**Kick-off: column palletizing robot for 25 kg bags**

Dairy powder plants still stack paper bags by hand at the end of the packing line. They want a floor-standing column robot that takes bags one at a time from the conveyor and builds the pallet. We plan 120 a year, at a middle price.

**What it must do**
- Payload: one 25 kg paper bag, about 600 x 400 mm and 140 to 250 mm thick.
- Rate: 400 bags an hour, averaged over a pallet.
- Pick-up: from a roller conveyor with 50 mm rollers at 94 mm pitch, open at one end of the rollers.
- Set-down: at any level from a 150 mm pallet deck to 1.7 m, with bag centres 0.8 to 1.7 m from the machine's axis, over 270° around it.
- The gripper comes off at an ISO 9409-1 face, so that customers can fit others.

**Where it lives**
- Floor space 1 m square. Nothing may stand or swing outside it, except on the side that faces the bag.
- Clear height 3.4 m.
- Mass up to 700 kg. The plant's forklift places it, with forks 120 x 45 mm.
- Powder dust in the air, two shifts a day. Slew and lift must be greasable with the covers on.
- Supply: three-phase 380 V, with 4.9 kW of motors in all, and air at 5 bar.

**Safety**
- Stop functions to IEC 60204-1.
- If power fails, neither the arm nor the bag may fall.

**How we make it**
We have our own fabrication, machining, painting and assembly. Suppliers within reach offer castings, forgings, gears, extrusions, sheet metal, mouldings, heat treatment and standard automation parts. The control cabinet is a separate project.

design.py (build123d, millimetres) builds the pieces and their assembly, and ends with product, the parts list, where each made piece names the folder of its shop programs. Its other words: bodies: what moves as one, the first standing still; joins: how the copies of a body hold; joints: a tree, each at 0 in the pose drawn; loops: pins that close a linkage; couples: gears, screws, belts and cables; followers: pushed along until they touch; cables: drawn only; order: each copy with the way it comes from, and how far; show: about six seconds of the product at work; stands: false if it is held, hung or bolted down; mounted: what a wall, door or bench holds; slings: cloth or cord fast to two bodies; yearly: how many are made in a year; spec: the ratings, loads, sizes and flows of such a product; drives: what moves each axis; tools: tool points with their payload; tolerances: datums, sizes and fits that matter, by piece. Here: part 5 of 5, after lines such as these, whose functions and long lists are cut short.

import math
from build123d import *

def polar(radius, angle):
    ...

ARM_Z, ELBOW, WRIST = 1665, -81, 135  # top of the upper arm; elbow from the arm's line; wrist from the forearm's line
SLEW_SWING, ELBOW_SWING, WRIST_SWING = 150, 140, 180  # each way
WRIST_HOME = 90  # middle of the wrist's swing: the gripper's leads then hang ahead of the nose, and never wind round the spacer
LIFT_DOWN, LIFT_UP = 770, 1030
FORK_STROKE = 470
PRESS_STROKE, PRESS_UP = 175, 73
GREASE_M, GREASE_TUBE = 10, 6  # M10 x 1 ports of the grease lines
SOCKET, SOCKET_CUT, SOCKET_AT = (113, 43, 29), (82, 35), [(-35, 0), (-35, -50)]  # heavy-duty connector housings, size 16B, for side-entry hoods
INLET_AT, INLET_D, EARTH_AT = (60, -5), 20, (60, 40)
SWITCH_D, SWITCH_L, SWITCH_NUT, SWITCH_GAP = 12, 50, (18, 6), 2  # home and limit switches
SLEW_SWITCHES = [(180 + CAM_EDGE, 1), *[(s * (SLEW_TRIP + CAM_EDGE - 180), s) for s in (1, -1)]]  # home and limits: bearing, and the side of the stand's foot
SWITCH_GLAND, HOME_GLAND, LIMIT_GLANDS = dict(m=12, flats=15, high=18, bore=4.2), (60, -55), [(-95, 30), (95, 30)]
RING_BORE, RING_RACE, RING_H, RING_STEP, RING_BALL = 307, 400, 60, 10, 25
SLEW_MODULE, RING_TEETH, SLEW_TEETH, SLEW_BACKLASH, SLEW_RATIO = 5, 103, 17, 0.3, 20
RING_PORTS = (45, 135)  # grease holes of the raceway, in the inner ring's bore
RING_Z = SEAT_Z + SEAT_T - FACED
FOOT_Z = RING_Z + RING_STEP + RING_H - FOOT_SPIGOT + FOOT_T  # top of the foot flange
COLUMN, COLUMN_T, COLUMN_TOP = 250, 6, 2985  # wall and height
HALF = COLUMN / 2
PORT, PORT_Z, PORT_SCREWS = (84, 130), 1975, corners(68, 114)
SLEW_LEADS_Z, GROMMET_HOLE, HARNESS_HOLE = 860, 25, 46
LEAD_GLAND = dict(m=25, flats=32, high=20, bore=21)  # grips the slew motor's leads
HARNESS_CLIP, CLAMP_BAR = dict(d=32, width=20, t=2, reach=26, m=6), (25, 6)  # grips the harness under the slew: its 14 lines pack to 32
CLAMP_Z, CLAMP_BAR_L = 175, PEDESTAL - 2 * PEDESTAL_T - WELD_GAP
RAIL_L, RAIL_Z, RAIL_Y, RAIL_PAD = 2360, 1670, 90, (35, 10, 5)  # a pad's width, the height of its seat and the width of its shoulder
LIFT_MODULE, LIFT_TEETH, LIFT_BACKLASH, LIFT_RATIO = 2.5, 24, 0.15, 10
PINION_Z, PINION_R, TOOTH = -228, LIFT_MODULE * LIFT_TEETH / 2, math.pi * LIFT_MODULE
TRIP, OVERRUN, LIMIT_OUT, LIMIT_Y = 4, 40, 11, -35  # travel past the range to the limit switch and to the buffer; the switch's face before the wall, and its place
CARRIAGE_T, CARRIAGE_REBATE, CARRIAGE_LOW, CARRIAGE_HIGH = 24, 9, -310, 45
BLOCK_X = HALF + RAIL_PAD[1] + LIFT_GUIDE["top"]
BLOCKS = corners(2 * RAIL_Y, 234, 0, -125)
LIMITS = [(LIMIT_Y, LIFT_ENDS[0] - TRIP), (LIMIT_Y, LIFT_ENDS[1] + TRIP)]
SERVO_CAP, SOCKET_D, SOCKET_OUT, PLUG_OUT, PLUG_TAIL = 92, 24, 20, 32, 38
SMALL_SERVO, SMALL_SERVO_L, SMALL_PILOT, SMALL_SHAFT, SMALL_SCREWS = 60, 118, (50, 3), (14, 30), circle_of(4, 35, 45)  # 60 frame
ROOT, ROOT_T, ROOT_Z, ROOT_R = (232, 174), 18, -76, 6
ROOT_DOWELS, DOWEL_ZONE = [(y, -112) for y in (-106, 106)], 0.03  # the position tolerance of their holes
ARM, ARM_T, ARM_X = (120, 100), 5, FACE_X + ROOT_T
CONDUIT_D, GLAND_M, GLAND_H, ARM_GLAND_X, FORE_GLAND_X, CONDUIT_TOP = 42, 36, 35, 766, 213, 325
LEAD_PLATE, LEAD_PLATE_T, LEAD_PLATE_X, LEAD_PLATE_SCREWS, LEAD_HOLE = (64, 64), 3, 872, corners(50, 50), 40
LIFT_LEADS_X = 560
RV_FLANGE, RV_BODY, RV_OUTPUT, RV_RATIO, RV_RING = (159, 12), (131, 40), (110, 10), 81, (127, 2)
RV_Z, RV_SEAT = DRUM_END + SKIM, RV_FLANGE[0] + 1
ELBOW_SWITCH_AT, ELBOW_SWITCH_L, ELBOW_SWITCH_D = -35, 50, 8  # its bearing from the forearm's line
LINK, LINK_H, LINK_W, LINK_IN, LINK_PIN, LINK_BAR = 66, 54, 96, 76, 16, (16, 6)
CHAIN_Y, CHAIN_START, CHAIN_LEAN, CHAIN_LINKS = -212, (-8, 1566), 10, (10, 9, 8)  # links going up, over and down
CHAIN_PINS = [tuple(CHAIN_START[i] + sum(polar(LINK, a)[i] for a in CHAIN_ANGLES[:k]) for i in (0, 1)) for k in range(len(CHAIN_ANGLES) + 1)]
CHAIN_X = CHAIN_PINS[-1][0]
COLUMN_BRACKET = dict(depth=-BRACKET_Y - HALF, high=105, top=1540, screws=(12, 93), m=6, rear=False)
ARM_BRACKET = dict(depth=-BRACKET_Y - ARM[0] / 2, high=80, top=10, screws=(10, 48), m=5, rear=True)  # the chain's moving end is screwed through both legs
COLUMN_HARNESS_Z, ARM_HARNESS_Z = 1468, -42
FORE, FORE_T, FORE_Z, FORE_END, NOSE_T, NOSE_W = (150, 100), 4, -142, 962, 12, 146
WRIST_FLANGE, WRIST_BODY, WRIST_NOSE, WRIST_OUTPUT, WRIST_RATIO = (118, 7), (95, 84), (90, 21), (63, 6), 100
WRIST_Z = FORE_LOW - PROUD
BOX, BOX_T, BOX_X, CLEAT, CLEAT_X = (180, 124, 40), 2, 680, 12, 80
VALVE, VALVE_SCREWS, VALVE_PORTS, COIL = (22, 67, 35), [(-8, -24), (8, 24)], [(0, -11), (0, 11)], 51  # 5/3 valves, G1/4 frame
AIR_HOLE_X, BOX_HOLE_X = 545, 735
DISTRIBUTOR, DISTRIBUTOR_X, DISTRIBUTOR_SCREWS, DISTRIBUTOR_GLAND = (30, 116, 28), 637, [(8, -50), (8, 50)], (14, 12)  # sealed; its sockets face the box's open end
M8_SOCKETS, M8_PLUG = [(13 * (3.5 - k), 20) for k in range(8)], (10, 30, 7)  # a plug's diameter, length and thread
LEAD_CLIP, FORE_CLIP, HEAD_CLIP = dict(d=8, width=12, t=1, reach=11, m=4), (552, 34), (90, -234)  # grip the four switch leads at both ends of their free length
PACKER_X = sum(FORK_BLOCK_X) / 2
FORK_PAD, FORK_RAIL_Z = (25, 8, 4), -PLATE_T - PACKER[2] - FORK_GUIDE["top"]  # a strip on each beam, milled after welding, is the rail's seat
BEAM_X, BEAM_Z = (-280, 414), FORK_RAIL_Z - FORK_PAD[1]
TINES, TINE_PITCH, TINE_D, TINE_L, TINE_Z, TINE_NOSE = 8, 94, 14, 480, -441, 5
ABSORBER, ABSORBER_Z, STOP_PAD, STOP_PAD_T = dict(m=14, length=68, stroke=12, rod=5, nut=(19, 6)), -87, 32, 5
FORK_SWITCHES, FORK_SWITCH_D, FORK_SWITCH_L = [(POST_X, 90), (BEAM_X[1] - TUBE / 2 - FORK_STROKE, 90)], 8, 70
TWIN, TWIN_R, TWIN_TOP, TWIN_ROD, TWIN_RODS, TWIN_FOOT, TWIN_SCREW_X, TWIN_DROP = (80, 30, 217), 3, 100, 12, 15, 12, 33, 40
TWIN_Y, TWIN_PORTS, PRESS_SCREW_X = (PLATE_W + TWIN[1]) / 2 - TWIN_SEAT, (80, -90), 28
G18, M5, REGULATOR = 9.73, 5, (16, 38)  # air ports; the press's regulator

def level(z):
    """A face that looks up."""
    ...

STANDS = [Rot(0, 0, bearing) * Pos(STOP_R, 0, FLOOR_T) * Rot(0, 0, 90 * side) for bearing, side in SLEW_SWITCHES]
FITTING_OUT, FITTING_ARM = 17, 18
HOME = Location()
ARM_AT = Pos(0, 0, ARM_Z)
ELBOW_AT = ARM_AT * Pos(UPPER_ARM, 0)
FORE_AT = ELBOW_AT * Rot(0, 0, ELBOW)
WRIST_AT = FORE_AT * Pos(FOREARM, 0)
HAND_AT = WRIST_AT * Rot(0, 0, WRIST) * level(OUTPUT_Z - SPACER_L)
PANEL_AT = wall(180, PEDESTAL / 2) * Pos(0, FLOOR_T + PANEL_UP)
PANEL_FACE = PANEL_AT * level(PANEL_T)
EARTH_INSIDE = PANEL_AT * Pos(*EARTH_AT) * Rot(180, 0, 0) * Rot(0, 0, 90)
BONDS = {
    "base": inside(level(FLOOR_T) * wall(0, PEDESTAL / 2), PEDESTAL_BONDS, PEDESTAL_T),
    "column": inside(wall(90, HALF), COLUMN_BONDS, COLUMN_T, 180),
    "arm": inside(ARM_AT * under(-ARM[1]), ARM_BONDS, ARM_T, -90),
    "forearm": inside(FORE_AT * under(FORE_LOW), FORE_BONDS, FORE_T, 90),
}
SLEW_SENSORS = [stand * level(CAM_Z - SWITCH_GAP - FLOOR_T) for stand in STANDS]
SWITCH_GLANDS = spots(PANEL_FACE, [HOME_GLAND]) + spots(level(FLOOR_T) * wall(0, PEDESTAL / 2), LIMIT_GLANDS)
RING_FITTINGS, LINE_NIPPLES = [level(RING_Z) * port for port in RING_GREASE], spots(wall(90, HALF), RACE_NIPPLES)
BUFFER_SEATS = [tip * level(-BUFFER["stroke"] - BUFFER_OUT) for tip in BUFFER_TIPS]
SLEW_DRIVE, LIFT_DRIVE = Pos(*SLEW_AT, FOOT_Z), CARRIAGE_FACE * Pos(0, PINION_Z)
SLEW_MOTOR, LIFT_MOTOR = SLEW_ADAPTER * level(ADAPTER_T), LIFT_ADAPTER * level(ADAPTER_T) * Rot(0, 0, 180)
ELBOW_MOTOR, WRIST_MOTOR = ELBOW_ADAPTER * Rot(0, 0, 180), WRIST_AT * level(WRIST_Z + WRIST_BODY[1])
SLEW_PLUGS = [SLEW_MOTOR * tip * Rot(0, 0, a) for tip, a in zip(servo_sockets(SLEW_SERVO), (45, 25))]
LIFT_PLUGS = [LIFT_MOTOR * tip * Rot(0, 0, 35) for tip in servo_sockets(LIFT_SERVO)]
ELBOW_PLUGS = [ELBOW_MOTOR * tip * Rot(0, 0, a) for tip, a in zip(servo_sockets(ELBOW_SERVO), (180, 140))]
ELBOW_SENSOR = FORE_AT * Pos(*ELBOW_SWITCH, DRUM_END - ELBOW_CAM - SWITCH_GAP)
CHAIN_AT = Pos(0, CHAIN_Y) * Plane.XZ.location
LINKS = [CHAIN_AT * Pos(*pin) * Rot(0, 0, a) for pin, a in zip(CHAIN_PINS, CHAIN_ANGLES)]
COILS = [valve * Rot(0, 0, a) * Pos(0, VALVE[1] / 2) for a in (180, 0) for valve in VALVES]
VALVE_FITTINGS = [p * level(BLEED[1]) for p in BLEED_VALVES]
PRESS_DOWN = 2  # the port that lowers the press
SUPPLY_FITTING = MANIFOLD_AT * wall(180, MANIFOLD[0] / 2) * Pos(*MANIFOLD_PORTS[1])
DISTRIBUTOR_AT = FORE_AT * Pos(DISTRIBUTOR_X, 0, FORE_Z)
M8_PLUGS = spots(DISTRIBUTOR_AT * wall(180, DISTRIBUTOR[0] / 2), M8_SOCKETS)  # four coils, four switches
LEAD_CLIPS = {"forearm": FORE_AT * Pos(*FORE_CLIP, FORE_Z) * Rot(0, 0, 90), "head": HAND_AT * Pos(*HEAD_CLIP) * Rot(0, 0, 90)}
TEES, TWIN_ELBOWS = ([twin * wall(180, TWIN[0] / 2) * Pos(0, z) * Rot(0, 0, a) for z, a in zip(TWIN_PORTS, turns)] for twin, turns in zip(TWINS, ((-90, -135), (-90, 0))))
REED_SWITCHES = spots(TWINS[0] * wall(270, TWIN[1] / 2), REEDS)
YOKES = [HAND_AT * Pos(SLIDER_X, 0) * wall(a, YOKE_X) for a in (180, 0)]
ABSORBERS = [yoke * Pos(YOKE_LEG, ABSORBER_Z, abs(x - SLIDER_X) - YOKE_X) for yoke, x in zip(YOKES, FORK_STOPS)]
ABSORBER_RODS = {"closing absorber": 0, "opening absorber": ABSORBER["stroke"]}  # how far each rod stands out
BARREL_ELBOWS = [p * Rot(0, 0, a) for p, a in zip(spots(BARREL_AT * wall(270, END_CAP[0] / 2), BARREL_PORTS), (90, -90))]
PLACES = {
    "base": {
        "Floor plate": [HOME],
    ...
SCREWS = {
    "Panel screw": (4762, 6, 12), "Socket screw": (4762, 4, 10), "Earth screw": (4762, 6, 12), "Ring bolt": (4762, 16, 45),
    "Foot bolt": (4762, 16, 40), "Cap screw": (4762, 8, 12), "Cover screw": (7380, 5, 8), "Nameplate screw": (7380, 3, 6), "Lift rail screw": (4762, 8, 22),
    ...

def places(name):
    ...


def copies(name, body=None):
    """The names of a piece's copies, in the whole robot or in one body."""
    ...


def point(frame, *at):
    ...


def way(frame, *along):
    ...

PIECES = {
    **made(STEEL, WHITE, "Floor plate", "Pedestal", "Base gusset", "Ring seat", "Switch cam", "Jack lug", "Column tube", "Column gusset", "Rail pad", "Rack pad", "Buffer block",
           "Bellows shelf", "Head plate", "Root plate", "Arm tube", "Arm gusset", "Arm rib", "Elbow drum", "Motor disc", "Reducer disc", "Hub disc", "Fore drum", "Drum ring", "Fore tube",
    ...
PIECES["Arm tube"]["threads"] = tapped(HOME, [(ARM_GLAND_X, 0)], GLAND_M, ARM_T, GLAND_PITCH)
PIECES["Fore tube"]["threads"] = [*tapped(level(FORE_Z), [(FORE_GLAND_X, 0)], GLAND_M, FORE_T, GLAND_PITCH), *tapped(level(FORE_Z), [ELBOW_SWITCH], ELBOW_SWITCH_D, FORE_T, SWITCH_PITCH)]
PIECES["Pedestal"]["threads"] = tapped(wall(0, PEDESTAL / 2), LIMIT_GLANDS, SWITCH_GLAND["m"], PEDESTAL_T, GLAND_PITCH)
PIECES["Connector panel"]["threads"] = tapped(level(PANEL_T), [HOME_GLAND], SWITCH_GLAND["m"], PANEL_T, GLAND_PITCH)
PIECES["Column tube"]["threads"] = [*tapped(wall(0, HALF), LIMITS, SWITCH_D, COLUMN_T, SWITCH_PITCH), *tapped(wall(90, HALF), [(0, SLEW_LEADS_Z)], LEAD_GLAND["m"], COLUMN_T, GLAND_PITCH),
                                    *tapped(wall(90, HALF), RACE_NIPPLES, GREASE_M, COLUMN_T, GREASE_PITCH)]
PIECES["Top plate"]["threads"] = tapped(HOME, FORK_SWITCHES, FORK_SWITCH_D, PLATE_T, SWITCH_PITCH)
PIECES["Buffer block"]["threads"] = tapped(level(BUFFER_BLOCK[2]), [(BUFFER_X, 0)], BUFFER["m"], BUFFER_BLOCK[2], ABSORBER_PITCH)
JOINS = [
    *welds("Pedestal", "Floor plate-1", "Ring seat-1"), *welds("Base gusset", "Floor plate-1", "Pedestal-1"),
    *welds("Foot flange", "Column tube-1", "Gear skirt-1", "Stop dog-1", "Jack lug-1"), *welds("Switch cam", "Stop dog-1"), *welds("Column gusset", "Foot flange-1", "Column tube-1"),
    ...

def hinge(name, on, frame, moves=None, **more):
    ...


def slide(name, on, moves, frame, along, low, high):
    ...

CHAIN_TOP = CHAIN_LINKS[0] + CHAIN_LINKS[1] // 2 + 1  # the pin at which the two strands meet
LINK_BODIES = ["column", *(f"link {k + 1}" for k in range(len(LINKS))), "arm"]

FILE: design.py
# The four axes' ranges are the controller's; the stops of slew, lift and elbow lie a little beyond them. The fork ends on its absorbers, the press at its cylinders' ends.
JOINTS = [
    hinge("slew", "base", level(RING_Z + RING_H / 2), "column", range=[-SLEW_SWING, SLEW_SWING]),
    slide("lift", "column", "arm", ARM_AT * Pos(BLOCK_X, 0, BLOCKS[0][1] / 2), (0, 0, 1), -LIFT_DOWN, LIFT_UP),
    hinge("elbow", "arm", ELBOW_AT * level(RV_Z), "forearm", range=[-ELBOW_SWING - ELBOW, ELBOW_SWING - ELBOW]),
    hinge("wrist", "forearm", WRIST_AT * level(WRIST_Z), "head", range=[WRIST_HOME - WRIST_SWING - WRIST, WRIST_HOME + WRIST_SWING - WRIST]),
    slide("fork", "head", "fork", HAND_AT * Pos(PACKER_X, 0, FORK_RAIL_Z), (1, 0, 0), -FORK_STROKE, 0),
    slide("press", "head", "press", HAND_AT * level(TWIN_TOP - TWIN[2]), (0, 0, 1), PRESS_UP - PRESS_STROKE, PRESS_UP),
    *[slide(body, "head", body, nose, (0, 0, 1), -out, ABSORBER["stroke"] - out) for (body, out), nose in zip(ABSORBER_RODS.items(), ABSORBERS)],
    hinge("slew pinion", "column", SLEW_DRIVE), hinge("slew rotor", "column", SLEW_MOTOR),
    hinge("lift pinion", "arm", LIFT_DRIVE), hinge("lift rotor", "arm", LIFT_MOTOR),
    hinge("elbow rotor", "arm", ELBOW_MOTOR), hinge("wrist rotor", "forearm", WRIST_MOTOR),
    *[hinge(f"pin {k}", LINK_BODIES[k], CHAIN_AT * Pos(*CHAIN_PINS[k]), LINK_BODIES[k + 1], range=[-30, 30], limp=True) for k in range(CHAIN_TOP)],
    *[hinge(f"pin {k}", LINK_BODIES[k + 1], CHAIN_AT * Pos(*CHAIN_PINS[k]), LINK_BODIES[k], range=[-30, 30], limp=True) for k in range(len(LINKS), CHAIN_TOP, -1)],
]


def unit(rotor, drive, ratio, name):
    return {"follows": rotor, "drive": drive, "ratio": ratio, "between": [f"{name} reducer input-1", f"{name} reducer output-1"], "unit": True}


COUPLES = [
    {"follows": "slew pinion", "drive": "slew", "ratio": RING_TEETH / SLEW_TEETH, "between": ["Slew pinion-1", "Slewing ring outer-1"]},
    {"follows": "lift pinion", "drive": "lift", "ratio": -math.degrees(1 / PINION_R), "between": ["Lift pinion-1", "Rack-1"]},
    unit("slew rotor", "slew pinion", SLEW_RATIO, "Slew"), unit("lift rotor", "lift pinion", LIFT_RATIO, "Lift"),
    unit("elbow rotor", "elbow", RV_RATIO, "Elbow"), unit("wrist rotor", "wrist", WRIST_RATIO, "Wrist"),
]

# Rated: motor torque x ratio x 0.9. The drivers' current limits set the peaks, within the reducers' ratings.
# The controller holds the lift to 2 m/s2 and the gripper's path to 8 m/s2: the clamped bag slips at 10, and the air behind the fork gives way at 17.
# Shut in at full speed, the fork stops on its trapped air with 180 N in mid-stroke and 480 N near an end, within its coupling's 588.
# Cylinders at 5 bar; the press comes down at 1.5 bar (rated) and rises at 5 (peak).
DRIVES = [
    {"joint": "slew", "by": ["Slew motor-1", "Slew rotor-1"], "rated": 780, "peak": 1570, "speed": 99, "brake": True},
    {"joint": "lift", "by": ["Lift motor-1", "Lift rotor-1"], "rated": 2860, "peak": 4660, "speed": 620, "brake": True},
    {"joint": "elbow", "by": ["Elbow motor-1", "Elbow rotor-1"], "rated": 350, "peak": 1029, "speed": 148, "brake": True},
    {"joint": "wrist", "by": ["Wrist motor-1", "Wrist rotor-1"], "rated": 114, "peak": 160, "speed": 180},
    {"joint": "fork", "by": ["Fork slider-1", "Fork cylinder-1"], "rated": 360, "peak": 400, "speed": 500},
    {"joint": "press", "by": ["Press cylinder-1", "Press rod-1"], "rated": 295, "peak": 750, "speed": 300},
]


# ---------------------------------------------------------------- order of assembly
def put(names, frame=HOME, along=(0, 0, 1), travel=100, **more):
    names = [c for name in ([names] if isinstance(names, str) else names) for c in ([name] if name[0] == "@" or name[-1].isdigit() else copies(name))]
    return {"put": names, "from": way(frame, *along), "travel": travel, **more}


def axial(name, body=None, travel=None):
    """Screws, nuts and fittings go in along their own axes; those that look the same way make one step."""
    steps = {}
    for copy, place in zip(copies(name), places(name)):
        if copy in copies(name, body):
            steps.setdefault(tuple(way(place)), []).append(copy)
    return [{"put": names, "from": list(along), "travel": travel or SCREWS.get(name, (0, 0, 20))[2] + 5} for along, names in steps.items()]


def each(name, along, travel=50):
    """One copy after another, along an axis of its own."""
    return [put(copy, place, along, travel) for copy, place in zip(copies(name), places(name))]


def group(name, steps, *coming):
    return [{"group": name, "steps": steps}, put(f"@{name}", *coming)]


def from_aside(names, rise, angle):
    """Upright screws that have something far above them: brought in from that side, then down."""
    return {"put": names, "path": [[0, 0, rise], [*(round(v, 3) for v in polar(300, angle)), 0]]}


def reducer(axis):
    return [put([f"{axis} reducer", f"{axis} reducer output"]), *each(f"{axis} key", X, 10)]


def motor(axis, frame):
    """The reducer's input gear is screwed on the motor's shaft at the bench."""
    return {"group": f"{axis} servo", "steps": [put([f"{axis} motor", f"{axis} rotor"]), put(f"{axis} reducer input", frame, DOWNWARD, 50), *axial(f"{axis} input screw")]}


def keyed_pinion(axis, frame):
    return [put(f"{axis} pinion", frame, DOWNWARD, 80), *axial("End washer", f"{axis.lower()} pinion"), *axial("End screw", f"{axis.lower()} pinion")]


def switch_stand(k):
    """A slew switch is put in its stand at the bench, and is set from outside once the column is on."""
    switch, (upper, lower) = (copies("Home switch") + copies("Limit switch", "base"))[k], copies("Switch nut", "base")[k::len(STANDS)]
    steps = [put(copies("Switch stand")[k]), put(switch), put(upper, travel=40), put(lower, HOME, DOWNWARD, 40)]
    return [*group(f"switch stand {k + 1}", steps, Rot(0, 0, SLEW_SWITCHES[k][0]), X), put(copies("Stand screw")[2 * k:2 * k + 2], travel=20)]


def earthing(body, travel):
    """Washer, lug and screw of each earth point, from inside."""
    count = len(BONDS[body])
    return [put(copy, place, travel=travel) for name in ("Earth lock washer", "Earth lug", "Bond screw") for copy, place in zip(copies(name, body)[-count:], BONDS[body])]


X, Y, DOWNWARD = (1, 0, 0), (0, 1, 0), (0, 0, -1)
ORDER = [
    put("Floor plate"), put("Pedestal"), *each("Base gusset", X), put("Clamp bar"), put("Stop post"), put("Ring seat"), *each("Buffer shoe", (0, 0, 1)),
    *earthing("base", 320), *axial("Harness clamp", travel=200), *axial("Harness clamp screw", travel=200),
    *group("panel", [put("Connector panel"), *axial("Power socket"), *axial("Signal socket"), *axial("Socket screw"), *axial("Air inlet"), *axial("Air inlet nut"), *axial("Earth screw"),
                     put("Earth lock washer-1", EARTH_INSIDE, travel=25), put("Earth lug-1", EARTH_INSIDE, travel=25), *axial("Earth nut")], PANEL_AT, (0, 0, 1), 40),
    *axial("Panel screw"), *axial("Switch gland"), *[step for k in range(len(STANDS)) for step in switch_stand(k)], *axial("Slew buffer", travel=40),
    put(["Slewing ring outer", "Slewing ring inner"]), *axial("Ring bolt", travel=260), *axial("Ring fitting"), *axial("Guide pin", travel=30),
    *group("column", [
        put("Column tube"), put("Foot flange", HOME, DOWNWARD), put(["Stop dog", "Gear skirt"], HOME, DOWNWARD), put("Switch cam", HOME, DOWNWARD), put("Jack lug"), *each("Column gusset", X),
        *[put(copy, HOME, (0, s, 0)) for copy, s in zip(copies("Lifting pocket"), (-1, -1, 1, 1))],
        put("Rack pad", HOME, X), put(["Rail pad", "Buffer block", "Bellows shelf"], HOME, X), put("Head plate"),
        *axial("Guard post"), *axial("Column harness grommet"), *axial("Line nipple"), *axial("Grease nipple", "column"), *earthing("column", 270),
        # Rails and rack are pushed against their shoulders as their screws are tightened; the rack's dowel holes are then reamed through rack and pad.
        put("Lift rail", HOME, X), *axial("Lift rail screw"), put("Rack", HOME, X), *axial("Rack screw"), *axial("Rack dowel", travel=45),
        *[put([f"Buffer-{k}", f"Buffer rod-{k}"], seat, travel=110) for k, seat in enumerate(BUFFER_SEATS, 1)], *axial("Buffer nut", travel=65), *axial("Limit switch", "column", 60), *axial("Switch nut", "column"),
        *[{"put": [copy], "path": [[0, 0, RAIL_Z + RAIL_L / 2 + 60 - ARM_Z - z], [100, 0, 0]]} for copy, (_, z) in zip(copies("Lift block"), BLOCKS)],
        *group("jack", [put("Jack screw"), put("Jack nut", HOME, (0, -1, 0), 30)], HOME, Y, 30),
    ]),
    # The guide pins clock the inner ring and lead the column's spigot into it. The reducer follows with its pinion, and is jacked to 0.2 of backlash at the ring's high point.
    *[from_aside(copies("Foot bolt")[3 * k:3 * k + 3], 150 if k == 1 else 80, 90 * k) for k in range(4)],
    {"group": "slew gear", "steps": [*reducer("Slew"), *keyed_pinion("Slew", SLEW_DRIVE)]}, from_aside(["@slew gear"], 120, 90), from_aside(copies("Slew reducer screw"), 120, 90),
    from_aside(["Motor adapter-1"], 30, 90), from_aside(copies("Slew adapter screw"), 50, 90), motor("Slew", SLEW_MOTOR), from_aside(["@Slew servo"], 90, 90), from_aside(copies("Slew motor screw"), 270, 90),
    put("Pinion guard", HOME, Y, 250), *axial("Guard screw"), *axial("Motor plug", "column"), *axial("Lead gland"),
    *group("carriage", [put("Carriage"), put("Striker", HOME, (-1, 0, 0)), *axial("Striker screw"), *axial("Rack nozzle"), *axial("Root dowel")], HOME, X),
    *axial("Lift block screw"), *group("lift gear", [*reducer("Lift"), *keyed_pinion("Lift", LIFT_DRIVE)], HOME, X), *axial("Lift reducer screw"),
    put("Motor adapter-2", HOME, X, 30), *axial("Lift adapter screw"), motor("Lift", LIFT_MOTOR), put("@Lift servo", HOME, X), *axial("Lift motor screw"),
    put("Carriage cheek-1", HOME, (0, -1, 0)), put("Carriage cheek-2", HOME, Y), *axial("Cheek screw"), *axial("Block nipple"),
    *group("upper arm", [put("Elbow drum"), put("Motor disc"), put("Reducer disc", HOME, DOWNWARD), put("Arm tube", HOME, (-1, 0, 0)), put("Root plate", HOME, (-1, 0, 0)),
                         put(["Arm gusset", "Arm stop", "Elbow cam"], HOME, DOWNWARD), *each("Arm rib", Y)], HOME, X, 600),
    *axial("Root bolt"),
    *group("elbow gear", [put(["Elbow reducer", "Elbow reducer output", "Elbow reducer seal"]), put("Reducer O-ring")], HOME, DOWNWARD, 120),
    *axial("Elbow reducer screw"), *axial("Grease plug"), *axial("Grease nipple", "arm"), put("Adapter O-ring"), put("Elbow adapter"), *axial("Elbow adapter screw"),
    put("Motor O-ring"), motor("Elbow", ELBOW_MOTOR), put("@Elbow servo"), *axial("Elbow motor screw"),
    *earthing("arm", 120), *axial("Lead plate"), *axial("Lead plate screw"), *axial("Plate grommet"), *axial("Arm harness grommet"), *axial("Arm grommet"), *axial("Motor plug", "arm"),
    *group("forearm", [put("Fore tube"), put("Stop brace", FORE_AT, (-1, 0, 0), 250), put("Fore drum"), put("Hub disc"), put(["Drum ring", "Wrist ring", "Fore rib"], HOME, DOWNWARD),
                       put("Fore nose", FORE_AT, X), *axial("Fore tail"), put(["Box cleat", "Fore stop"]), *axial("Hub dowel"),
                       *axial("Elbow buffer"), *axial("Elbow switch", travel=60), *axial("Elbow switch nut", travel=30)], HOME, DOWNWARD),
    *axial("Hub bolt"), put("Drum cover", HOME, DOWNWARD), *axial("Drum cover screw"), *earthing("forearm", 120), *axial("Conduit gland"), *axial("Fore grommet"),
    put(["Wrist reducer", "Wrist reducer output"], HOME, DOWNWARD), *axial("Wrist reducer screw"), motor("Wrist", WRIST_MOTOR), put("@Wrist servo"), *axial("Wrist motor screw"),
    put("Distributor"), *axial("Distributor screw"), *axial("Distributor plug"), *axial("Lead clip", "forearm"), *axial("Lead clip screw", "forearm"),
    *group("valve island", [put("Valve box"), put("Manifold"), *axial("Manifold screw"), *axial("Manifold nut")]), *axial("Box screw"),
    put(["Valve", "Valve coil"]), *axial("Valve screw"), *axial("Bleed valve"), *axial("Valve fitting"), *axial("Press regulator"), *axial("Supply fitting"), *axial("Silencer"),
    *group("spacer", [put("Wrist spacer"), put("Spacer dowel")], HOME, DOWNWARD), *axial("Spacer screw"), put("Tool ring", HOME, DOWNWARD),
    *group("head plate", [put("Top plate"), put("Tool dowel"), *axial("Lead clip", "head"), *axial("Lead clip screw", "head"), put("Slider yoke", HOME, DOWNWARD), *axial("Yoke screw")], HOME, DOWNWARD), *axial("Tool bolt"),
    *group("fork", [
        put("Crossbar"), put("Fork beam-1", HAND_AT, (0, -1, 0)), put("Fork beam-2", HAND_AT, Y), put("Fork pad"), *axial("Beam cap"), put(["Cylinder tab", "Stop pad"]), put("Fork post", HOME, DOWNWARD),
        put("Tine bar", HOME, DOWNWARD), *axial("Bar cap"), put("Comb", HOME, DOWNWARD), put("Comb rib", HOME, DOWNWARD), *axial("Tine"), *axial("Tine washer"), *axial("Tine screw"),
        put("Fork rail"), *axial("Rail end screw"), *axial("Fork rail screw"), *axial("Beam sleeve", travel=50), *axial("Fork rail nut"),
        put(["Fork block-2", "Fork block-4"], HAND_AT, (-1, 0, 0), 220), put(["Fork block-1", "Fork block-3"], HAND_AT, (-1, 0, 0), 120), put("Block packer"),
        {"group": "fork cylinder", "steps": [put(["Fork cylinder", "Fork slider"]), *each("Cylinder shim", (0, 0, 1))]},
        {"put": ["@fork cylinder"], "path": [[50 * v for v in way(HAND_AT, *Y)], [0, 0, 100]]}, *axial("Cylinder nut"), *axial("Fork elbow"),
    ], HOME, DOWNWARD),
    *axial("Fork block screw"), {"put": ["Fork absorber-1", "Absorber rod-1"], "path": [[-30 * v for v in way(YOKES[0])], [0, 0, -80]]}, put(["Fork absorber-2", "Absorber rod-2"], YOKES[1]),
    *[{"put": [copy], "path": [[-50 * v for v in way(yoke)], [0, 0, -80]]} for copy, yoke in zip(copies("Absorber nut"), YOKES)], put("Fork switch", travel=75), *axial("Fork switch nut"),
    *group("stripper", [put("Hanger"), put("Hanger flange"), put("Hanger cap", HOME, DOWNWARD), put("Stripper plate", HAND_AT, X)], HAND_AT, X, 760), *axial("Hanger screw"),

    *[{"put": copies("Hanger nut")[k:k + 2], "path": [[0, 0, -20], [s * 150 * v for v in way(HAND_AT, *Y)]]} for k, s in ((0, -1), (2, 1))],
    put(["Press cylinder-1", "Press rod-1", "Press rod-2", "Press foot-1"], HAND_AT, (0, -1, 0)), put(["Press cylinder-2", "Press rod-3", "Press rod-4", "Press foot-2"], HAND_AT, Y),
    *axial("Press cylinder screw"), *axial("Reed switch"), *axial("Reed switch screw"), *axial("Branch tee"), *axial("Air elbow"), put("Press plate", HAND_AT, X, 400), *axial("Press plate screw"),
    *[step for link in ("Column", "Arm") for step in group(f"{link} hat", [put(f"{link} bracket"), put(f"{link} stay", HOME, (-1, 0, 0))])],
    *axial("Column bracket screw"), *axial("Arm bracket screw"),
    put("Port cover", HOME, (0, -1, 0), 20), *axial("Hatch"), *axial("Cover screw"), *axial("Nameplate"), *axial("Nameplate screw"),
    put(["Lower bellows", "Upper bellows"], HOME, X, 90), *axial("Column cuff screw"), *axial("Carriage cuff screw"),
    put(["Chain fixed end", "Chain link", "Chain pin", "Chain moving end"]), *axial("Fixed end screw"), *axial("Moving end screw"),
    put("Column cap"), *axial("Cap screw"),
]

# ---------------------------------------------------------------- cables and air tubes
FRAMES = {"base": HOME, "column": HOME, "arm": ARM_AT, "forearm": FORE_AT * level(FORE_Z), "head": HAND_AT, "fork": HAND_AT}
UPWARD, BACK, LOOP_Z = (0, 0, 1), (-1, 0, 0), 1250
ORANGE, JET, GREY, EARTH, BLUE, PALE = "#e2571e rubber", "black rubber", "#c9ccd0 rubber", "#9ab82a rubber", "#3aa0dc plastic", "#eef2f4 plastic"


def via(body, at, along, frame=None):
    frame = frame or FRAMES[body]
    return [body, point(frame, *at), way(frame, *along)]


def cable(d, finish, *through):
    return {"d": d, "finish": finish, "through": list(through)}


def from_socket(k, x, y=0):
    return via("base", (SOCKET_AT[k][0] + x, SOCKET_AT[k][1] + y, -12), DOWNWARD, PANEL_FACE)


def out_of_gland(k):
    return [via("base", (0, 0, z), UPWARD, SWITCH_GLANDS[k]) for z in (-8, SWITCH_GLAND["high"])]


def into_switch(k):
    return via("base", (0, 0, -SWITCH_L), UPWARD, SLEW_SENSORS[k])


def into_plug(body, plug):
    return via(body, (0, PLUG_TAIL, PLUG_OUT - 2), (0, -1, 0), plug)


def up_the_column(line):
    """From the clamp in the base through the bore of the slewing ring; the free length above it takes the twist."""
    x, y = BUNDLE[line]
    return [via("base", (x - 70, y + 10, 110 - x), X), via("base", (x, y, CLAMP_Z - HARNESS_CLIP["width"] / 2), UPWARD), via("base", (x, y, FOOT_Z), UPWARD)]


def twist_loop(x, y, across):
    """A lead that leaves the column low down first rises in a loop, so that it twists no more than the rest."""
    a, b = (x + across[0], y + across[1]), (x + 2 * across[0], y + 2 * across[1])
    return [via("column", (x, y, LOOP_Z), UPWARD), via("column", (*a, LOOP_Z + math.hypot(*across)), (*across, 0)), via("column", (*b, LOOP_Z), DOWNWARD)]


def through_the_chain(lane, u, v, layer=0):
    """From the column into the upper arm; lane and layer: its place in the chain; u, v: its place in the bundle."""
    return [
        via("column", (CHAIN_START[0] + u, COLUMN_T / 2 - HALF, COLUMN_HARNESS_Z + v), (0, -1, 0)), via("column", (CHAIN_START[0] - layer, CHAIN_Y - lane, COLUMN_BRACKET["top"]), UPWARD),
        *[via(f"link {k + 1}", (LINK / 2, layer, lane), X, LINKS[k]) for k in range(len(LINKS))],
        via("arm", (CHAIN_X + layer, CHAIN_Y - lane, ARM_BRACKET["top"] - 8), DOWNWARD), via("arm", (CHAIN_X + u, (ARM_T - ARM[0]) / 2, ARM_HARNESS_Z - v), Y),
        via("arm", (CHAIN_X + 100, -u, ARM_HARNESS_Z - v), X),
    ]


def trunk(start, lane, line, layer=0):
    """From the base into the upper arm."""
    u, v = BUNDLE[line]
    return [start, *up_the_column(line), via("column", (CHAIN_START[0] + u, v - 20, COLUMN_HARNESS_Z - 120), UPWARD), *through_the_chain(lane, u, v, layer)]


def lug(body, frame, leaving=False):
    """The end of an earth lead, in the barrel of its lug."""
    s = 1 if leaving else -1
    return [via(body, (0, 50, 14), (0, s, 0.5 * s), frame), via(body, (0, 18, 3.9), (0, s, 0), frame)][::-s]


def over_the_elbow(u=0, v=0):
    """The conduit's arch from gland to gland."""
    a, b = (ARM_AT * Pos(ARM_GLAND_X, 0)).position, (FORE_AT * Pos(FORE_GLAND_X, 0)).position
    span, seat = b - a, GLAND_H - 20
    top = Pos((a + b) / 2) * Rot(0, 0, math.degrees(math.atan2(span.Y, span.X))) * level(CONDUIT_TOP)
    return [via("arm", (ARM_GLAND_X + u, v, seat), UPWARD), via("arm", (ARM_GLAND_X + u, v, GLAND_H + 70), UPWARD), via("arm", (0, v, -u), X, top),
            via("forearm", (FORE_GLAND_X - u, v, GLAND_H + 190), DOWNWARD), via("forearm", (FORE_GLAND_X - u, v, seat), DOWNWARD)]


def into_forearm(u, v):
    return [via("arm", (ARM_GLAND_X - 70, v, -60 - u), X), via("arm", (ARM_GLAND_X + u, v, -10), UPWARD), *over_the_elbow(u, v),
            via("forearm", (FORE_GLAND_X - u, v, -10), DOWNWARD), via("forearm", (FORE_GLAND_X + 70, v, -60 - u), X)]


def to_wrist_motor(y, height):
    return [via("forearm", (BOX_HOLE_X - 70, y, -55), X), via("forearm", (BOX_HOLE_X + 2, y, -2), (0.4, 0, 1)), via("forearm", (BOX_X + BOX[0] / 2, y, 26), (1, 0, 0.1)),
            via("forearm", (-SMALL_SERVO / 2 - 13, 0, height), X, WRIST_MOTOR)]


def from_plug(n):
    """Out of the open end of the valve box, toward the elbow."""
    return via("forearm", (0, 0, M8_PLUG[1] - 2), UPWARD, M8_PLUGS[n])


def through_clip(body, n):
    u, v = polar(2.2, 45 + 90 * n)
    return [via(body, (u, y * LEAD_CLIP["width"] / 2, LEAD_CLIP["d"] / 2 + LEAD_CLIP["t"] + v), Y, LEAD_CLIPS[body]) for y in (-1, 1)]


def to_the_head(n):
    """The tied bundle that hangs free beside the forearm; it swings over the wrist motor and round the nose as the wrist turns."""
    u, v = polar(7 if n < 4 else 14, 45 * (n // 4) + 90 * n)
    return [via("forearm", (BOX_X + 60 + u, 115 + v, 70), (0, 0.25, -1)), via("head", (u - 5, -TWIN_Y - 50 + v, 75), (0.4, -0.4, -0.8))]


def over_the_valves(n):
    return [via("forearm", (BOX_X + 75 + 9 * (n % 4), 55 + 8 * (n // 4), 255 - 16 * (n % 4) - 8 * (n // 4)), (0.3, 1, 0)), *to_the_head(n)]


def from_valve(n):
    return [via("forearm", (0, 0, (REGULATOR[1] if n == PRESS_DOWN else 20) - 12), UPWARD, VALVE_FITTINGS[n]), *over_the_valves(n)]


def slack_loop(shift):
    """The free end of the bundle, which takes up the turn of the wrist and the stroke of the fork; it stays below the forearm."""
    return [via("head", (95, -335 - shift, -45), (0.85, -0.5, -0.2)), via("head", (200, -385 - shift, 30), UPWARD), via("head", (140, -345 - shift, 102), (-0.85, 0.5, 0))]


def into_fitting(body, fitting, side=1):
    return via(body, (0, side * (FITTING_ARM - 9), FITTING_OUT), (0, -side, 0), fitting)


def out_of_tee(tee):
    return via("head", (0, 9 - FITTING_ARM, FITTING_OUT), (0, -1, 0), tee)


def sensor_lead(n, *end):
    """1.6 m hang free between its two clips; the farthest turn of the wrist, round the nose, needs 0.9."""
    return cable(3, GREY, from_plug(4 + n), *through_clip("forearm", n), via("forearm", (FORE_CLIP[0] - 35, FORE_CLIP[1] + 8 + 3 * n, 40), UPWARD),
                 via("forearm", (BOX_X - 20, 25 + 3 * n, 175), (1, -0.1, 0.7)), *over_the_valves(4 + n), *slack_loop(-7 - 4 * n)[:2],
                 via("head", (175, -300 + 4 * n, 80), (-0.3, 1, 0)), *through_clip("head", n), *end)


# The harness as it lies in its clamp: the air tube in the middle, the nine thick leads against the lining, the thin ones in the gaps
BUNDLE = {
    "air": (0, 0), "lift": polar(11, 0), "lift encoder": polar(12.5, 43), "slew encoder": polar(12.5, 77), "slew": polar(11, 120), "elbow encoder": polar(12.5, 163), "wrist": polar(12.5, 197),
    "elbow": polar(11, 240), "wrist encoder": polar(13, 283), "distributor": polar(12.5, 317), "earth": polar(7.5, 180), "elbow switch": polar(7.5, 60), "low": polar(7, 287), "high": polar(7, 313),
}
GROMMET_PAIR = (-4.5, 4.5)
# The controller, the servo drivers, the brake relays, the stop button and its contactor stand in a cabinet of their own; the cables end at the base's two sockets.
# Rails from the cabinet: 380 V three-phase and neutral (220 V for the wrist), 16 A, to the drivers; 24 V 4 A for the brakes; 24 V 1 A for the valve coils; 24 V 1 A for the switches; 5 V from each driver for its encoder; air at 5 bar.
# A 16 A breaker feeds the drivers, and each driver trips on its own motor's overload.
# The stop button, the fence and the four limit switches open a two-channel safety relay, for a stop of category 1 (IEC 60204-1): all four drivers brake under power, and 0.8 s later the contactor cuts the 380 V and the three brakes close.
# Each driver has a dynamic-brake relay that shorts its motor when the power goes, so that the wrist stops in a power cut too.
# The elbow's relay is switched off: together with the spring-closed brake it could make the bag slip.
# The same safety relay cuts the coils' rail at once: both valves spring to their closed centre, and fork and press stop where they are and keep the bag.
# It also drops the lockable soft-start and dump valve of the cabinet's air unit, which vents the supply.
# Before a jam is cleared, the buttons of the four bleed valves vent both sides of fork and press; they need neither power nor pilot air.
# After that the controller first switches both valves, and only then opens the soft-start valve, so that fork and press creep to their ends.
# Slew motor: 1.5 kW driver with braking resistor, 4.2 A, 13 A peak, and brake relay, 0.9 A; orange lead 4 x 1.5 + 2 x 0.75 mm2 from the power socket. Its encoder: black shielded lead from the signal socket.
# Lift motor: 2 kW driver with braking resistor, 5.5 A, 16 A peak, and brake relay, 0.9 A; orange lead 4 x 1.5 + 2 x 0.75 mm2 through the chain. Its encoder: black lead.
# Elbow motor: 1 kW driver with braking resistor, 3 A, 9 A peak, and brake relay, 0.9 A; orange lead 4 x 1.5 + 2 x 0.75 mm2 through the chain. Its encoder: black lead.
# The power socket's 16 pins: three phases for each of four motors, 24 V for each of three brakes, and one 0 V that the brakes share.
# Wrist motor: 400 W 220 V driver, 2.8 A, 8.4 A peak; lead 4 x 0.75 mm2 through chain and conduit. Its encoder: black lead.
# Home switch, two slew limits, two lift limits and the elbow's switch: a lead each from the signal socket.
# While the elbow's switch is covered, or its lead is broken, a speed monitor on the elbow's encoder opens the safety relay above 50 degrees a second.
# Earth: 4 mm2 from the power socket to the welded pedestal, and straps from there to the panel and across slew, lift and elbow; each motor also by the earth core of its lead.
# Distributor: a lead of 10 x 0.34 mm2 brings 24 V, 0 V, four PLC outputs for the valve coils (0.13 A each) and four inputs from the fork and reed switches.
CABLES = [
    *[cable(d, finish, from_socket(k, start), *up_the_column(line), *twist_loop(2 * x, 15, (0, 45)), via("column", (x, 70, SLEW_LEADS_Z + 50), DOWNWARD),
            *[via("column", (x, y, SLEW_LEADS_Z), Y) for y in (HALF - 8, HALF + LEAD_GLAND["high"])], into_plug("column", SLEW_PLUGS[k]))
      for k, (d, finish, start, line, x) in enumerate(((10, ORANGE, -30, "slew", GROMMET_PAIR[0]), (7, JET, -32, "slew encoder", GROMMET_PAIR[1])))],
    *[cable(d, finish, *trunk(from_socket(k, -15), lane, line), via("arm", (LIFT_LEADS_X - 60, 0, -45 + x), X), via("arm", (LIFT_LEADS_X + x, 0, -ARM[1]), DOWNWARD),
            via("arm", (LIFT_LEADS_X - 25 + 3 * x, -62, -152 + x), (-0.5, -0.8, -0.3)), into_plug("arm", LIFT_PLUGS[k]))
      for k, (d, finish, lane, line, x) in enumerate(((10, ORANGE, -32, "lift", GROMMET_PAIR[0]), (7, JET, -22, "lift encoder", GROMMET_PAIR[1])))],
    cable(10, ORANGE, *trunk(from_socket(0, 0), -12, "elbow"), via("arm", (LEAD_PLATE_X - 130, -28, -75), X), via("arm", (LEAD_PLATE_X, GROMMET_PAIR[0], 0), (0.45, 0, 1)), into_plug("arm", ELBOW_PLUGS[0])),
    cable(7, JET, *trunk(from_socket(1, -4), -2, "elbow encoder"), via("arm", (LEAD_PLATE_X - 130, 28, -75), X), via("arm", (LEAD_PLATE_X, GROMMET_PAIR[1], 0), (0.3, 0.2, 1)),
          via("arm", (LEAD_PLATE_X + 30, 40, 70), (0.5, 0.1, 1)), into_plug("arm", ELBOW_PLUGS[1])),
    cable(7, JET, *trunk(from_socket(0, 15), 6, "wrist"), *into_forearm(-5, -5), *to_wrist_motor(-4, SMALL_SERVO_L - 48)),
    cable(6, JET, *trunk(from_socket(1, 6), 14, "wrist encoder"), *into_forearm(-5, 5), *to_wrist_motor(4, SMALL_SERVO_L - 15)),
    cable(7, JET, *trunk(from_socket(1, 16), 22, "distributor"), *into_forearm(5, -5), via("forearm", (BOX_HOLE_X - 55, 0, -62), X), via("forearm", (BOX_HOLE_X - 4, 0, -3), (-0.2, 0, 1)),
          via("forearm", (DISTRIBUTOR[0] / 2 + DISTRIBUTOR_GLAND[1] - 2, 0, DISTRIBUTOR[2] / 2), BACK, DISTRIBUTOR_AT)),
    cable(10, BLUE, *trunk(via("base", (*INLET_AT, -10), DOWNWARD, PANEL_FACE), 32, "air"), *into_forearm(5, 5), via("forearm", (AIR_HOLE_X - 55, 0, -62), X), via("forearm", (AIR_HOLE_X, 0, -2), (-0.2, 0, 1)),
          via("forearm", (AIR_HOLE_X - 45, 0, 85), (-0.2, 0, 1)), via("forearm", (AIR_HOLE_X, 0, 135), X), via("forearm", (0, 0, 12), DOWNWARD, SUPPLY_FITTING)),
    cable(CONDUIT_D, "#17181d plastic", *over_the_elbow()),
    cable(4, EARTH, from_socket(0, 30), via("base", (0, 65, 130), X), *lug("base", BONDS["base"][2])),
    cable(4, EARTH, *lug("base", BONDS["base"][0], True), via("base", (0, -75, 135), BACK), *lug("base", EARTH_INSIDE)),
    cable(4, EARTH, *lug("base", BONDS["base"][1], True), via("base", (70, 20, 140), BACK), *up_the_column("earth")[1:], via("column", (0, 70, PORT_Z - 250), UPWARD), *lug("column", BONDS["column"][1])),
    cable(4, EARTH, *lug("column", BONDS["column"][0], True), via("column", (CHAIN_START[0], -40, COLUMN_HARNESS_Z + 120), DOWNWARD), *through_the_chain(0, -4, 18, 12), *lug("arm", BONDS["arm"][0])),
    cable(4, EARTH, *lug("arm", BONDS["arm"][1], True), via("arm", (ARM_GLAND_X - 65, -12, -60), UPWARD), via("arm", (ARM_GLAND_X - 30, -12, -38), X), *into_forearm(0, -12)[1:-1],
          via("forearm", (FORE_GLAND_X + 45, -12, -42), X), via("forearm", (FORE_GLAND_X + 70, -10, -62), DOWNWARD), *lug("forearm", BONDS["forearm"][0])),
    *[cable(GREASE_TUBE, PALE, via("column", (0, 0, 8), UPWARD, fitting), via("column", (*polar(68, a), FOOT_Z), UPWARD), via("column", (0, 0, -10), UPWARD, nipple))
      for fitting, a, nipple in zip(RING_FITTINGS, RING_PORTS, LINE_NIPPLES[::-1])],
    cable(4, GREY, from_socket(1, 32), via("base", (-105, -30, 72), (0, -1, 0)), *out_of_gland(0), via("base", (-290, -40, 45), BACK), into_switch(0)),
    *[cable(4, GREY, from_socket(1, 32, 8 * s), *out_of_gland(k), via("base", (265, 104 * s, 45), (1, 0.3 * s, 0)), into_switch(k)) for k, s in ((1, -1), (2, 1))],
    cable(3, GREY, *trunk(from_socket(1, 25), -12, "elbow switch", 12), *into_forearm(0, 12)[:-1], via("forearm", (FORE_GLAND_X - 70, -20, -60), BACK), via("forearm", (0, 0, -ELBOW_SWITCH_L), UPWARD, ELBOW_SENSOR)),
    *[cable(3, GREY, from_socket(1, 25, 8 * s), *up_the_column(line), *loop, via("column", (50, y, z - 40 * s), (0, 0, s)), via("column", (HALF + LIMIT_OUT - SWITCH_L, y, z), X))
      for (y, z), s, line, loop in zip(LIMITS, (-1, 1), ("low", "high"), (twist_loop(25, -3, (12, -12)), []))],
    *[cable(4, JET, from_plug(n), via("forearm", (BOX_X - 112, 13 * n - 45 + 10 * s, 44), (0.1, 0.5 * s, 1)), via("forearm", (BOX_X - 70, 62 * s, 70 + 8 * (n % 2)), (0.7, s, 0.2)),
            via("forearm", (-s * 22, COIL + 34, 34), (s, 0.1, 0.4), coil), via("forearm", (0, COIL + 2, 46), (0, -1, 0), coil)) for n, (coil, s) in enumerate(zip(COILS, (-1, -1, 1, 1)))],
    *[sensor_lead(n, via("head", (-50, -234 + 4 * n, 3), BACK), via("head", (-88 + 4 * n, -195, 3), Y), via("head", (-88 + 4 * n, -60, 3), Y), via("head", (x + 8 - 20 * n, y - 50, 14), (n - 1, 1, 0.3)),
                  via("head", (x, y - 14, 34), Y), via("head", (x, y, BEAM_Z + 2 + FORK_SWITCH_L), DOWNWARD)) for n, (x, y) in enumerate(FORK_SWITCHES)],
    *[sensor_lead(n, via("head", (58, -TWIN_Y, 6), (0, -1, 0)), via("head", (0, s * 45, 18), (0, -s, -0.2), reed), via("head", (0, s * 9, 1), (0, -s, -0.3), reed))
      for n, reed, s in zip((2, 3), REED_SWITCHES, (-1, 1))],
    # Air: two tubes to the fork's cylinder, two to the tees of the near press cylinder, and two from there over the top plate to the far one
    cable(8, PALE, *from_valve(0), *slack_loop(0), via("head", (-65, -320, 60), (-0.8, 0.4, -0.3)), via("head", (-190, -120, 16), (-0.7, 0.7, 0)),
          via("fork", (BEAM_X[0] - 25, -55, 40), (-1, 0.3, 0)), via("fork", (BEAM_X[0] - 64, -40, 0), DOWNWARD), into_fitting("fork", BARREL_ELBOWS[0])),
    cable(8, PALE, *from_valve(1), via("head", (130, -300, -45), (1, 0.1, -0.1)), via("fork", (BEAM_X[1] + 25, -200, -35), (0.8, 0.6, 0)), via("fork", (BEAM_X[1] + 70, -90, -40), Y), into_fitting("fork", BARREL_ELBOWS[1])),
    cable(8, PALE, *from_valve(2), *slack_loop(9), via("head", (-10, -345, 90), BACK), into_fitting("head", TEES[0])),
    cable(8, PALE, *from_valve(3), *slack_loop(18), via("head", (-25, -360, -40), (-0.3, 0.1, -1)), via("head", (-50, -310, -117), Y), into_fitting("head", TEES[1])),
    cable(8, PALE, out_of_tee(TEES[0]), *[via("head", (-66, y, 9), Y) for y in (-120, 120)], into_fitting("head", TWIN_ELBOWS[0])),
    cable(8, PALE, out_of_tee(TEES[1]), via("head", (-47, -202, -10), UPWARD), via("head", (-49, -172, 20), Y), *[via("head", (-57, y, 5), Y) for y in (-70, 120)],
          via("head", (-60, TWIN_Y - 32, 16), Y), via("head", (-58, TWIN_Y + 4, -20), DOWNWARD), into_fitting("head", TWIN_ELBOWS[1])),
]

product = {
    "name": "Column bag palletizing robot",
    "yearly": 120,
    "pieces": PIECES,
    "bodies": {body: [copy for name in table for copy in copies(name, body)] for body, table in PLACES.items()},
    "joins": JOINS,
    "joints": JOINTS,
    "loops": [{"between": LINK_BODIES[CHAIN_TOP:CHAIN_TOP + 2], "at": point(CHAIN_AT, *CHAIN_PINS[CHAIN_TOP]), "axis": way(CHAIN_AT)}],
    "couples": COUPLES,
    "followers": [{"joint": body, "between": [rod, pad], "toward": 1} for body, rod, pad in zip(ABSORBER_RODS, copies("Absorber rod"), copies("Stop pad"))],
    "slings": [["Lower bellows-1", "column", "arm"], ["Upper bellows-1", "column", "arm"]],
    "drives": DRIVES,
    "tools": [{"on": "Top plate-1", "at": point(HAND_AT, 0, 0, TINE_Z + TINE_D / 2), "payload_kg": 25}],
    "cables": CABLES,
    "order": ORDER,
    "tolerances": {name: {"features": [{"at": [*p, thick / 2], "position": DOWEL_ZONE} for p in ROOT_DOWELS]} for name, thick in (("Carriage", CARRIAGE_T), ("Root plate", ROOT_T))},
    "show": [
        {"move": {"slew": -45, "elbow": 25, "wrist": 15, "lift": 60}, "seconds": 1.2},
        {"move": {"lift": -300, "press": PRESS_UP}, "seconds": 0.9},
        {"move": {"fork": -FORK_STROKE}, "seconds": 1},
        {"move": {"slew": 30, "elbow": 10, "wrist": -126, "lift": -100}, "seconds": 1.5},
        {"move": {"lift": -435}, "seconds": 0.85},
        {"move": {"fork": 0}, "seconds": 1},
        {"move": {"press": 0}, "seconds": 0.4},
        {"move": {"slew": 0, "elbow": 0, "wrist": 0, "lift": 0}, "seconds": 1.1},
    ],
    "stands": False,
    "mounted": ["Floor plate-1"],
    # A tine bears its share of the bag and of the press; the front pockets bear most of the robot on a forklift.
    "spec": {"grams": 587000, "size": [None, None, 3000], "volts": 380, "watts": 4900,
             "loads": [*[{"on": pocket, "newtons": 3000, "way": [0, 0, 1]} for pocket in copies("Lifting pocket")[1::2]], *[{"on": tine, "newtons": 75, "way": [0, 0, -1]} for tine in copies("Tine")]]},
}
